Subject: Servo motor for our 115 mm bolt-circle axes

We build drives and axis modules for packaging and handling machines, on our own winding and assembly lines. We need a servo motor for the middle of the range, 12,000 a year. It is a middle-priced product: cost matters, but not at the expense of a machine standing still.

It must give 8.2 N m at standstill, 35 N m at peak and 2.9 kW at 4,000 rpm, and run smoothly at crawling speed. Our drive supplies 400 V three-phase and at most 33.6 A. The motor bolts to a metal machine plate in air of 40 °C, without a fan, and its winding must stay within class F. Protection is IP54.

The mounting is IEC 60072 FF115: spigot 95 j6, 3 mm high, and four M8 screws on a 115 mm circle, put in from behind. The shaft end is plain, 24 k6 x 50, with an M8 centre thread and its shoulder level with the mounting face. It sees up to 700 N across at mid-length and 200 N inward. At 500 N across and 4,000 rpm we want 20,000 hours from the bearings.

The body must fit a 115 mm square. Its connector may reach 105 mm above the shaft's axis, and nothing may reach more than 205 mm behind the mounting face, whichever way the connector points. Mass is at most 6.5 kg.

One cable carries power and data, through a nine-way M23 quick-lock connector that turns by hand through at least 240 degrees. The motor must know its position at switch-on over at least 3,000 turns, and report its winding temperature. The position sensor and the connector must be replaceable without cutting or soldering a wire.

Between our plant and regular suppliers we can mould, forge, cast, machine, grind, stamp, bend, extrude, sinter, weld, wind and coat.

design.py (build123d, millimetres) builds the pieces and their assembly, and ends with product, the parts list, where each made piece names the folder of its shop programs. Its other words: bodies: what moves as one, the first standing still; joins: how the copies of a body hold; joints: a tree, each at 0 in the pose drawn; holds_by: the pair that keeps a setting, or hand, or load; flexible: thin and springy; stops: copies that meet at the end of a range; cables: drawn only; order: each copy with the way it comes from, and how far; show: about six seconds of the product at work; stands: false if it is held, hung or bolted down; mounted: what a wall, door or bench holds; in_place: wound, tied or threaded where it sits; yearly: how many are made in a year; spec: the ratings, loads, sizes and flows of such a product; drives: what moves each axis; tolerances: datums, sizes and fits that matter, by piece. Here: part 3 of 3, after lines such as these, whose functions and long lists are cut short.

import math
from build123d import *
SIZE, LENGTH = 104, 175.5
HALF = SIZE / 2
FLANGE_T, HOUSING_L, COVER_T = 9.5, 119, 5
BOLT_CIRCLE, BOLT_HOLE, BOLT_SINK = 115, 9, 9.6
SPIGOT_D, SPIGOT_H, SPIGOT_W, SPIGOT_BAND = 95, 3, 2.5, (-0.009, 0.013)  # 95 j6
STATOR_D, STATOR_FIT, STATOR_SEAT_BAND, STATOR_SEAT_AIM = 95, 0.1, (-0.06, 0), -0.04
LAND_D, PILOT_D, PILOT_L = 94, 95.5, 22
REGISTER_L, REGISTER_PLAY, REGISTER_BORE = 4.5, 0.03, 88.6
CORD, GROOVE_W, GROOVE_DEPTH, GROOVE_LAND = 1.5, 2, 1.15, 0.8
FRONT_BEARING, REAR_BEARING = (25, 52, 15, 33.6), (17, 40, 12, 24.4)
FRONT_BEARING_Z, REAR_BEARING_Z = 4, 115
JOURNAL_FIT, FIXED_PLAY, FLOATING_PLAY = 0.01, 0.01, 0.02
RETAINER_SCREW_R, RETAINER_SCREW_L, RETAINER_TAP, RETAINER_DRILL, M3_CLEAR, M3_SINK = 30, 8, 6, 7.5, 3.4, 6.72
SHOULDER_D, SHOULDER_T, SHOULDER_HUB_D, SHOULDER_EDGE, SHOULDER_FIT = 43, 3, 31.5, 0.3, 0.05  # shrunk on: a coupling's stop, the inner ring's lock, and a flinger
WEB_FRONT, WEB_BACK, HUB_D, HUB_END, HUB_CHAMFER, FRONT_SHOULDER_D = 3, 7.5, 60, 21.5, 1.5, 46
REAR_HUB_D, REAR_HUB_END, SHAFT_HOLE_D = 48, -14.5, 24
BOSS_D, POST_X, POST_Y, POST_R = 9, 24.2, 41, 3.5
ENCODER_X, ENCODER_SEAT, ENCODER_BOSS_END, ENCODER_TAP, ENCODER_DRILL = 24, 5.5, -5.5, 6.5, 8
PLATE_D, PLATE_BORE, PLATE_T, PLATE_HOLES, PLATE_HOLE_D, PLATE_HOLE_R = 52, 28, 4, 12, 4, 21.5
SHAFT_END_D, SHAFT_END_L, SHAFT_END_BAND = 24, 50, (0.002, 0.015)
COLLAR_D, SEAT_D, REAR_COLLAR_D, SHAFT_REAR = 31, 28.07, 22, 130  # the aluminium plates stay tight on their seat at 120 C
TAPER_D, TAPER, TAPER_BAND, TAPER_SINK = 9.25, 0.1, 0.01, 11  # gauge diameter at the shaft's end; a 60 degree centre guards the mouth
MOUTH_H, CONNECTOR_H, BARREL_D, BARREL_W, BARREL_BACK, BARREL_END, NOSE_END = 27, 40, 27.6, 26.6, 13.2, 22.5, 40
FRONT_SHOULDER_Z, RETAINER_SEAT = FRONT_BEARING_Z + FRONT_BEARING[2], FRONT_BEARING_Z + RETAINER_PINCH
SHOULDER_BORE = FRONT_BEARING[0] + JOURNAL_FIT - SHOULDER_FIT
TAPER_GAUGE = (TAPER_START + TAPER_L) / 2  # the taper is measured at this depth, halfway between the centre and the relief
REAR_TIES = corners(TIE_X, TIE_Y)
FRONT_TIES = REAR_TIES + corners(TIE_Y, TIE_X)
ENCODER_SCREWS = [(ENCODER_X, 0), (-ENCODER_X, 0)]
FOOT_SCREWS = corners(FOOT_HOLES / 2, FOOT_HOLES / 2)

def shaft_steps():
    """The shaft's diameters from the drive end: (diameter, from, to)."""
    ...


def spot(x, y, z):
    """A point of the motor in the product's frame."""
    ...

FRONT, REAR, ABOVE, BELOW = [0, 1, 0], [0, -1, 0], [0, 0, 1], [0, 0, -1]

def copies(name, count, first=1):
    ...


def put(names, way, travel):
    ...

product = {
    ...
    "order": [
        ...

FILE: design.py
        {"group": "elbow", "steps": [
            put(["Connector elbow-1", "Connector nose-1"], ABOVE, 10), put("@insert", FRONT, 32), put("Nose O-ring-1", FRONT, 18),
            put("Swivel O-ring-1", BELOW, 9), put("Swivel clip-1", BELOW, 6)]},
        put("Housing-1", ABOVE, 10), put("Dowel-1", FRONT, 8), put("Dowel-2", REAR, 8), put("Stator pin-1", BELOW, 8),
        # at 180 C the housing's seat is 0.2 wider than the stator, which goes in on a mandrel with one groove on the pin
        put("@stator", REAR, 116), {"put": ["Stator potting-1"], "in_place": "poured"},
        put("@drive end", FRONT, 136), put(copies("Flange screw, thread lock", len(FRONT_TIES)), FRONT, 22),
        put(copies("Screw O-ring", len(REAR_TIES)), REAR, 5), put("@shield", REAR, 20), put(copies("Shield screw, thread lock", len(REAR_TIES)), REAR, 52),
        put(["Encoder body-1", "Encoder shaft-1"], REAR, 54), put("Encoder centre screw, thread lock-1", REAR, 62), put(copies("Encoder screw, thread lock", 2), REAR, 45),
        put("Foot O-ring-1", ABOVE, 5), put("Connector foot-1", ABOVE, 12), put(copies("Connector screw, thread lock", len(FOOT_SCREWS)), ABOVE, 16), put("@elbow", ABOVE, 12),
        put("Phase plug-1", REAR, 46), put("Earth lug-1", REAR, 32), put("Earth lock washer-1", REAR, 32), put("Earth screw-1", REAR, 40),
        put(["Encoder plug-1", "Sensor plug-1"], REAR, 15), put("Encoder cap-1", REAR, 22), put("Cable clamp-1", REAR, 28), put("Clamp screw, thread lock-1", REAR, 32),
        put("@cover", REAR, 8), put(copies("Cover screw, thread lock", 4), REAR, 16),
    ],
    "show": [{"move": {"connector swivel": 180}, "seconds": 1}, {"move": {"shaft": 720}, "seconds": 2, "steady": True},
             {"move": {"shaft": 270}, "seconds": 1}, {"move": {"shaft": 1080, "connector swivel": 0}, "seconds": 2}],
    "spec": {"grams": 6000, "size": [SIZE, LENGTH + SHAFT_END_L, SIZE + CONNECTOR_H], "volts": 400, "watts": 2900, "ip": 54, "rpm": 4000,
             "mates": [["Front flange-1", f"PCD {BOLT_CIRCLE}"], ["Shaft-1", "M8"]],
             "loads": [{"joint": "shaft", "newton_metres": 35}, {"on": "Shaft-1", "newtons": 700, "way": BELOW, "at": spot(0, 0, -SHAFT_END_L / 2)},
                       {"on": "Shaft-1", "newtons": 200, "way": REAR, "at": spot(0, 0, -SHAFT_END_L)}]},

    # The encoder's place along the shaft: flange, housing, shield and shaft 0.05 each, the taper 0.1, and 0.13 of heat; its spring plate takes 0.5.
    "tolerances": {
        "Housing": {"general": "ISO 2768-mK", "datums": [[0, HALF - 2, 0], [LAND_D / 2, 0, 10]], "features": [
            {"at": [LAND_D / 2, 0, 10], "size": "H7"}, {"at": [STATOR_D / 2, 0, HOUSING_L / 2], "size": list(STATOR_SEAT_BAND), "position": 0.04},
            {"at": [PILOT_D / 2, 0, HOUSING_L - PILOT_L / 2], "size": "H7", "position": 0.04}, {"at": [0, HALF - 2, HOUSING_L], "place": 0.05}]},
        "Front flange": {"general": "ISO 2768-mK", "datums": [[0, HALF - 2, FLANGE_T], [(LAND_D - REGISTER_PLAY) / 2, 0, FLANGE_T + GROOVE_LAND / 2]], "features": [
            {"at": [SPIGOT_D / 2, 0, -1], "size": list(SPIGOT_BAND), "position": 0.04}, {"at": [(LAND_D - REGISTER_PLAY) / 2, 0, FLANGE_T + GROOVE_LAND / 2], "size": "h7"},
            {"at": [(FRONT_BEARING[1] + FIXED_PLAY) / 2, 0, FRONT_BEARING_Z + 5], "size": "JS7", "position": 0.04, "ra": 1.6},
            {"at": [FRONT_SHOULDER_D / 2 + 1, 0, FRONT_SHOULDER_Z], "place": 0.05}, {"at": [RETAINER_SCREW_R, 0, RETAINER_SEAT], "place": 0.05}]},
        "Rear shield": {"general": "ISO 2768-mK", "datums": [[0, HALF - 2, 0], [(PILOT_D - REGISTER_PLAY) / 2, 0, -GROOVE_LAND / 2]], "features": [
            {"at": [(PILOT_D - REGISTER_PLAY) / 2, 0, -GROOVE_LAND / 2], "size": "h7"},
            {"at": [(REAR_BEARING[1] + FLOATING_PLAY) / 2, 0, REAR_HUB_END + 3], "size": "JS7", "position": 0.03, "ra": 0.8},
            *[{"at": [x, BOSS_D / 3, ENCODER_SEAT], "place": 0.05} for x, _ in ENCODER_SCREWS]]},
        "Balancing plate": {"general": "ISO 2768-mK", "features": [{"at": [PLATE_BORE / 2, 0, PLATE_T / 2], "size": "H7"}]},
        "Shoulder ring": {"general": "ISO 2768-mK", "features": [{"at": [SHOULDER_BORE / 2, 0, SHOULDER_T / 2], "size": "H7"}]},
        "Shaft": {"general": "ISO 2768-mK", "datums": [[COLLAR_D / 2 - 1, 0, FRONT_SHOULDER_Z], [(FRONT_BEARING[0] + JOURNAL_FIT) / 2, 0, FRONT_SHOULDER_Z / 2]], "features": [
            {"at": [-(SHAFT_END_D + JOURNAL_FIT) / 2, 0, -SHAFT_END_L / 2], "size": [limit - JOURNAL_FIT for limit in SHAFT_END_BAND], "ra": 0.8},
            *[{"at": [-d / 2, 0, (a + b) / 2], "size": "js6", "ra": 0.8} for d, a, b in shaft_steps()[1:] if d not in (COLLAR_D, REAR_COLLAR_D)],
            {"at": [0, 0, SHAFT_REAR - TAPER_GAUGE], "d": TAPER_D - TAPER * TAPER_GAUGE, "size": [-TAPER_BAND, TAPER_BAND], "position": 0.02, "ra": 0.4},
            {"at": [TAPER_SINK / 2 + 1, 0, SHAFT_REAR], "place": 0.05}]},
    },
    "stands": False,  # at work it is bolted on by its flange
    "mounted": ["Front flange-1"],
}
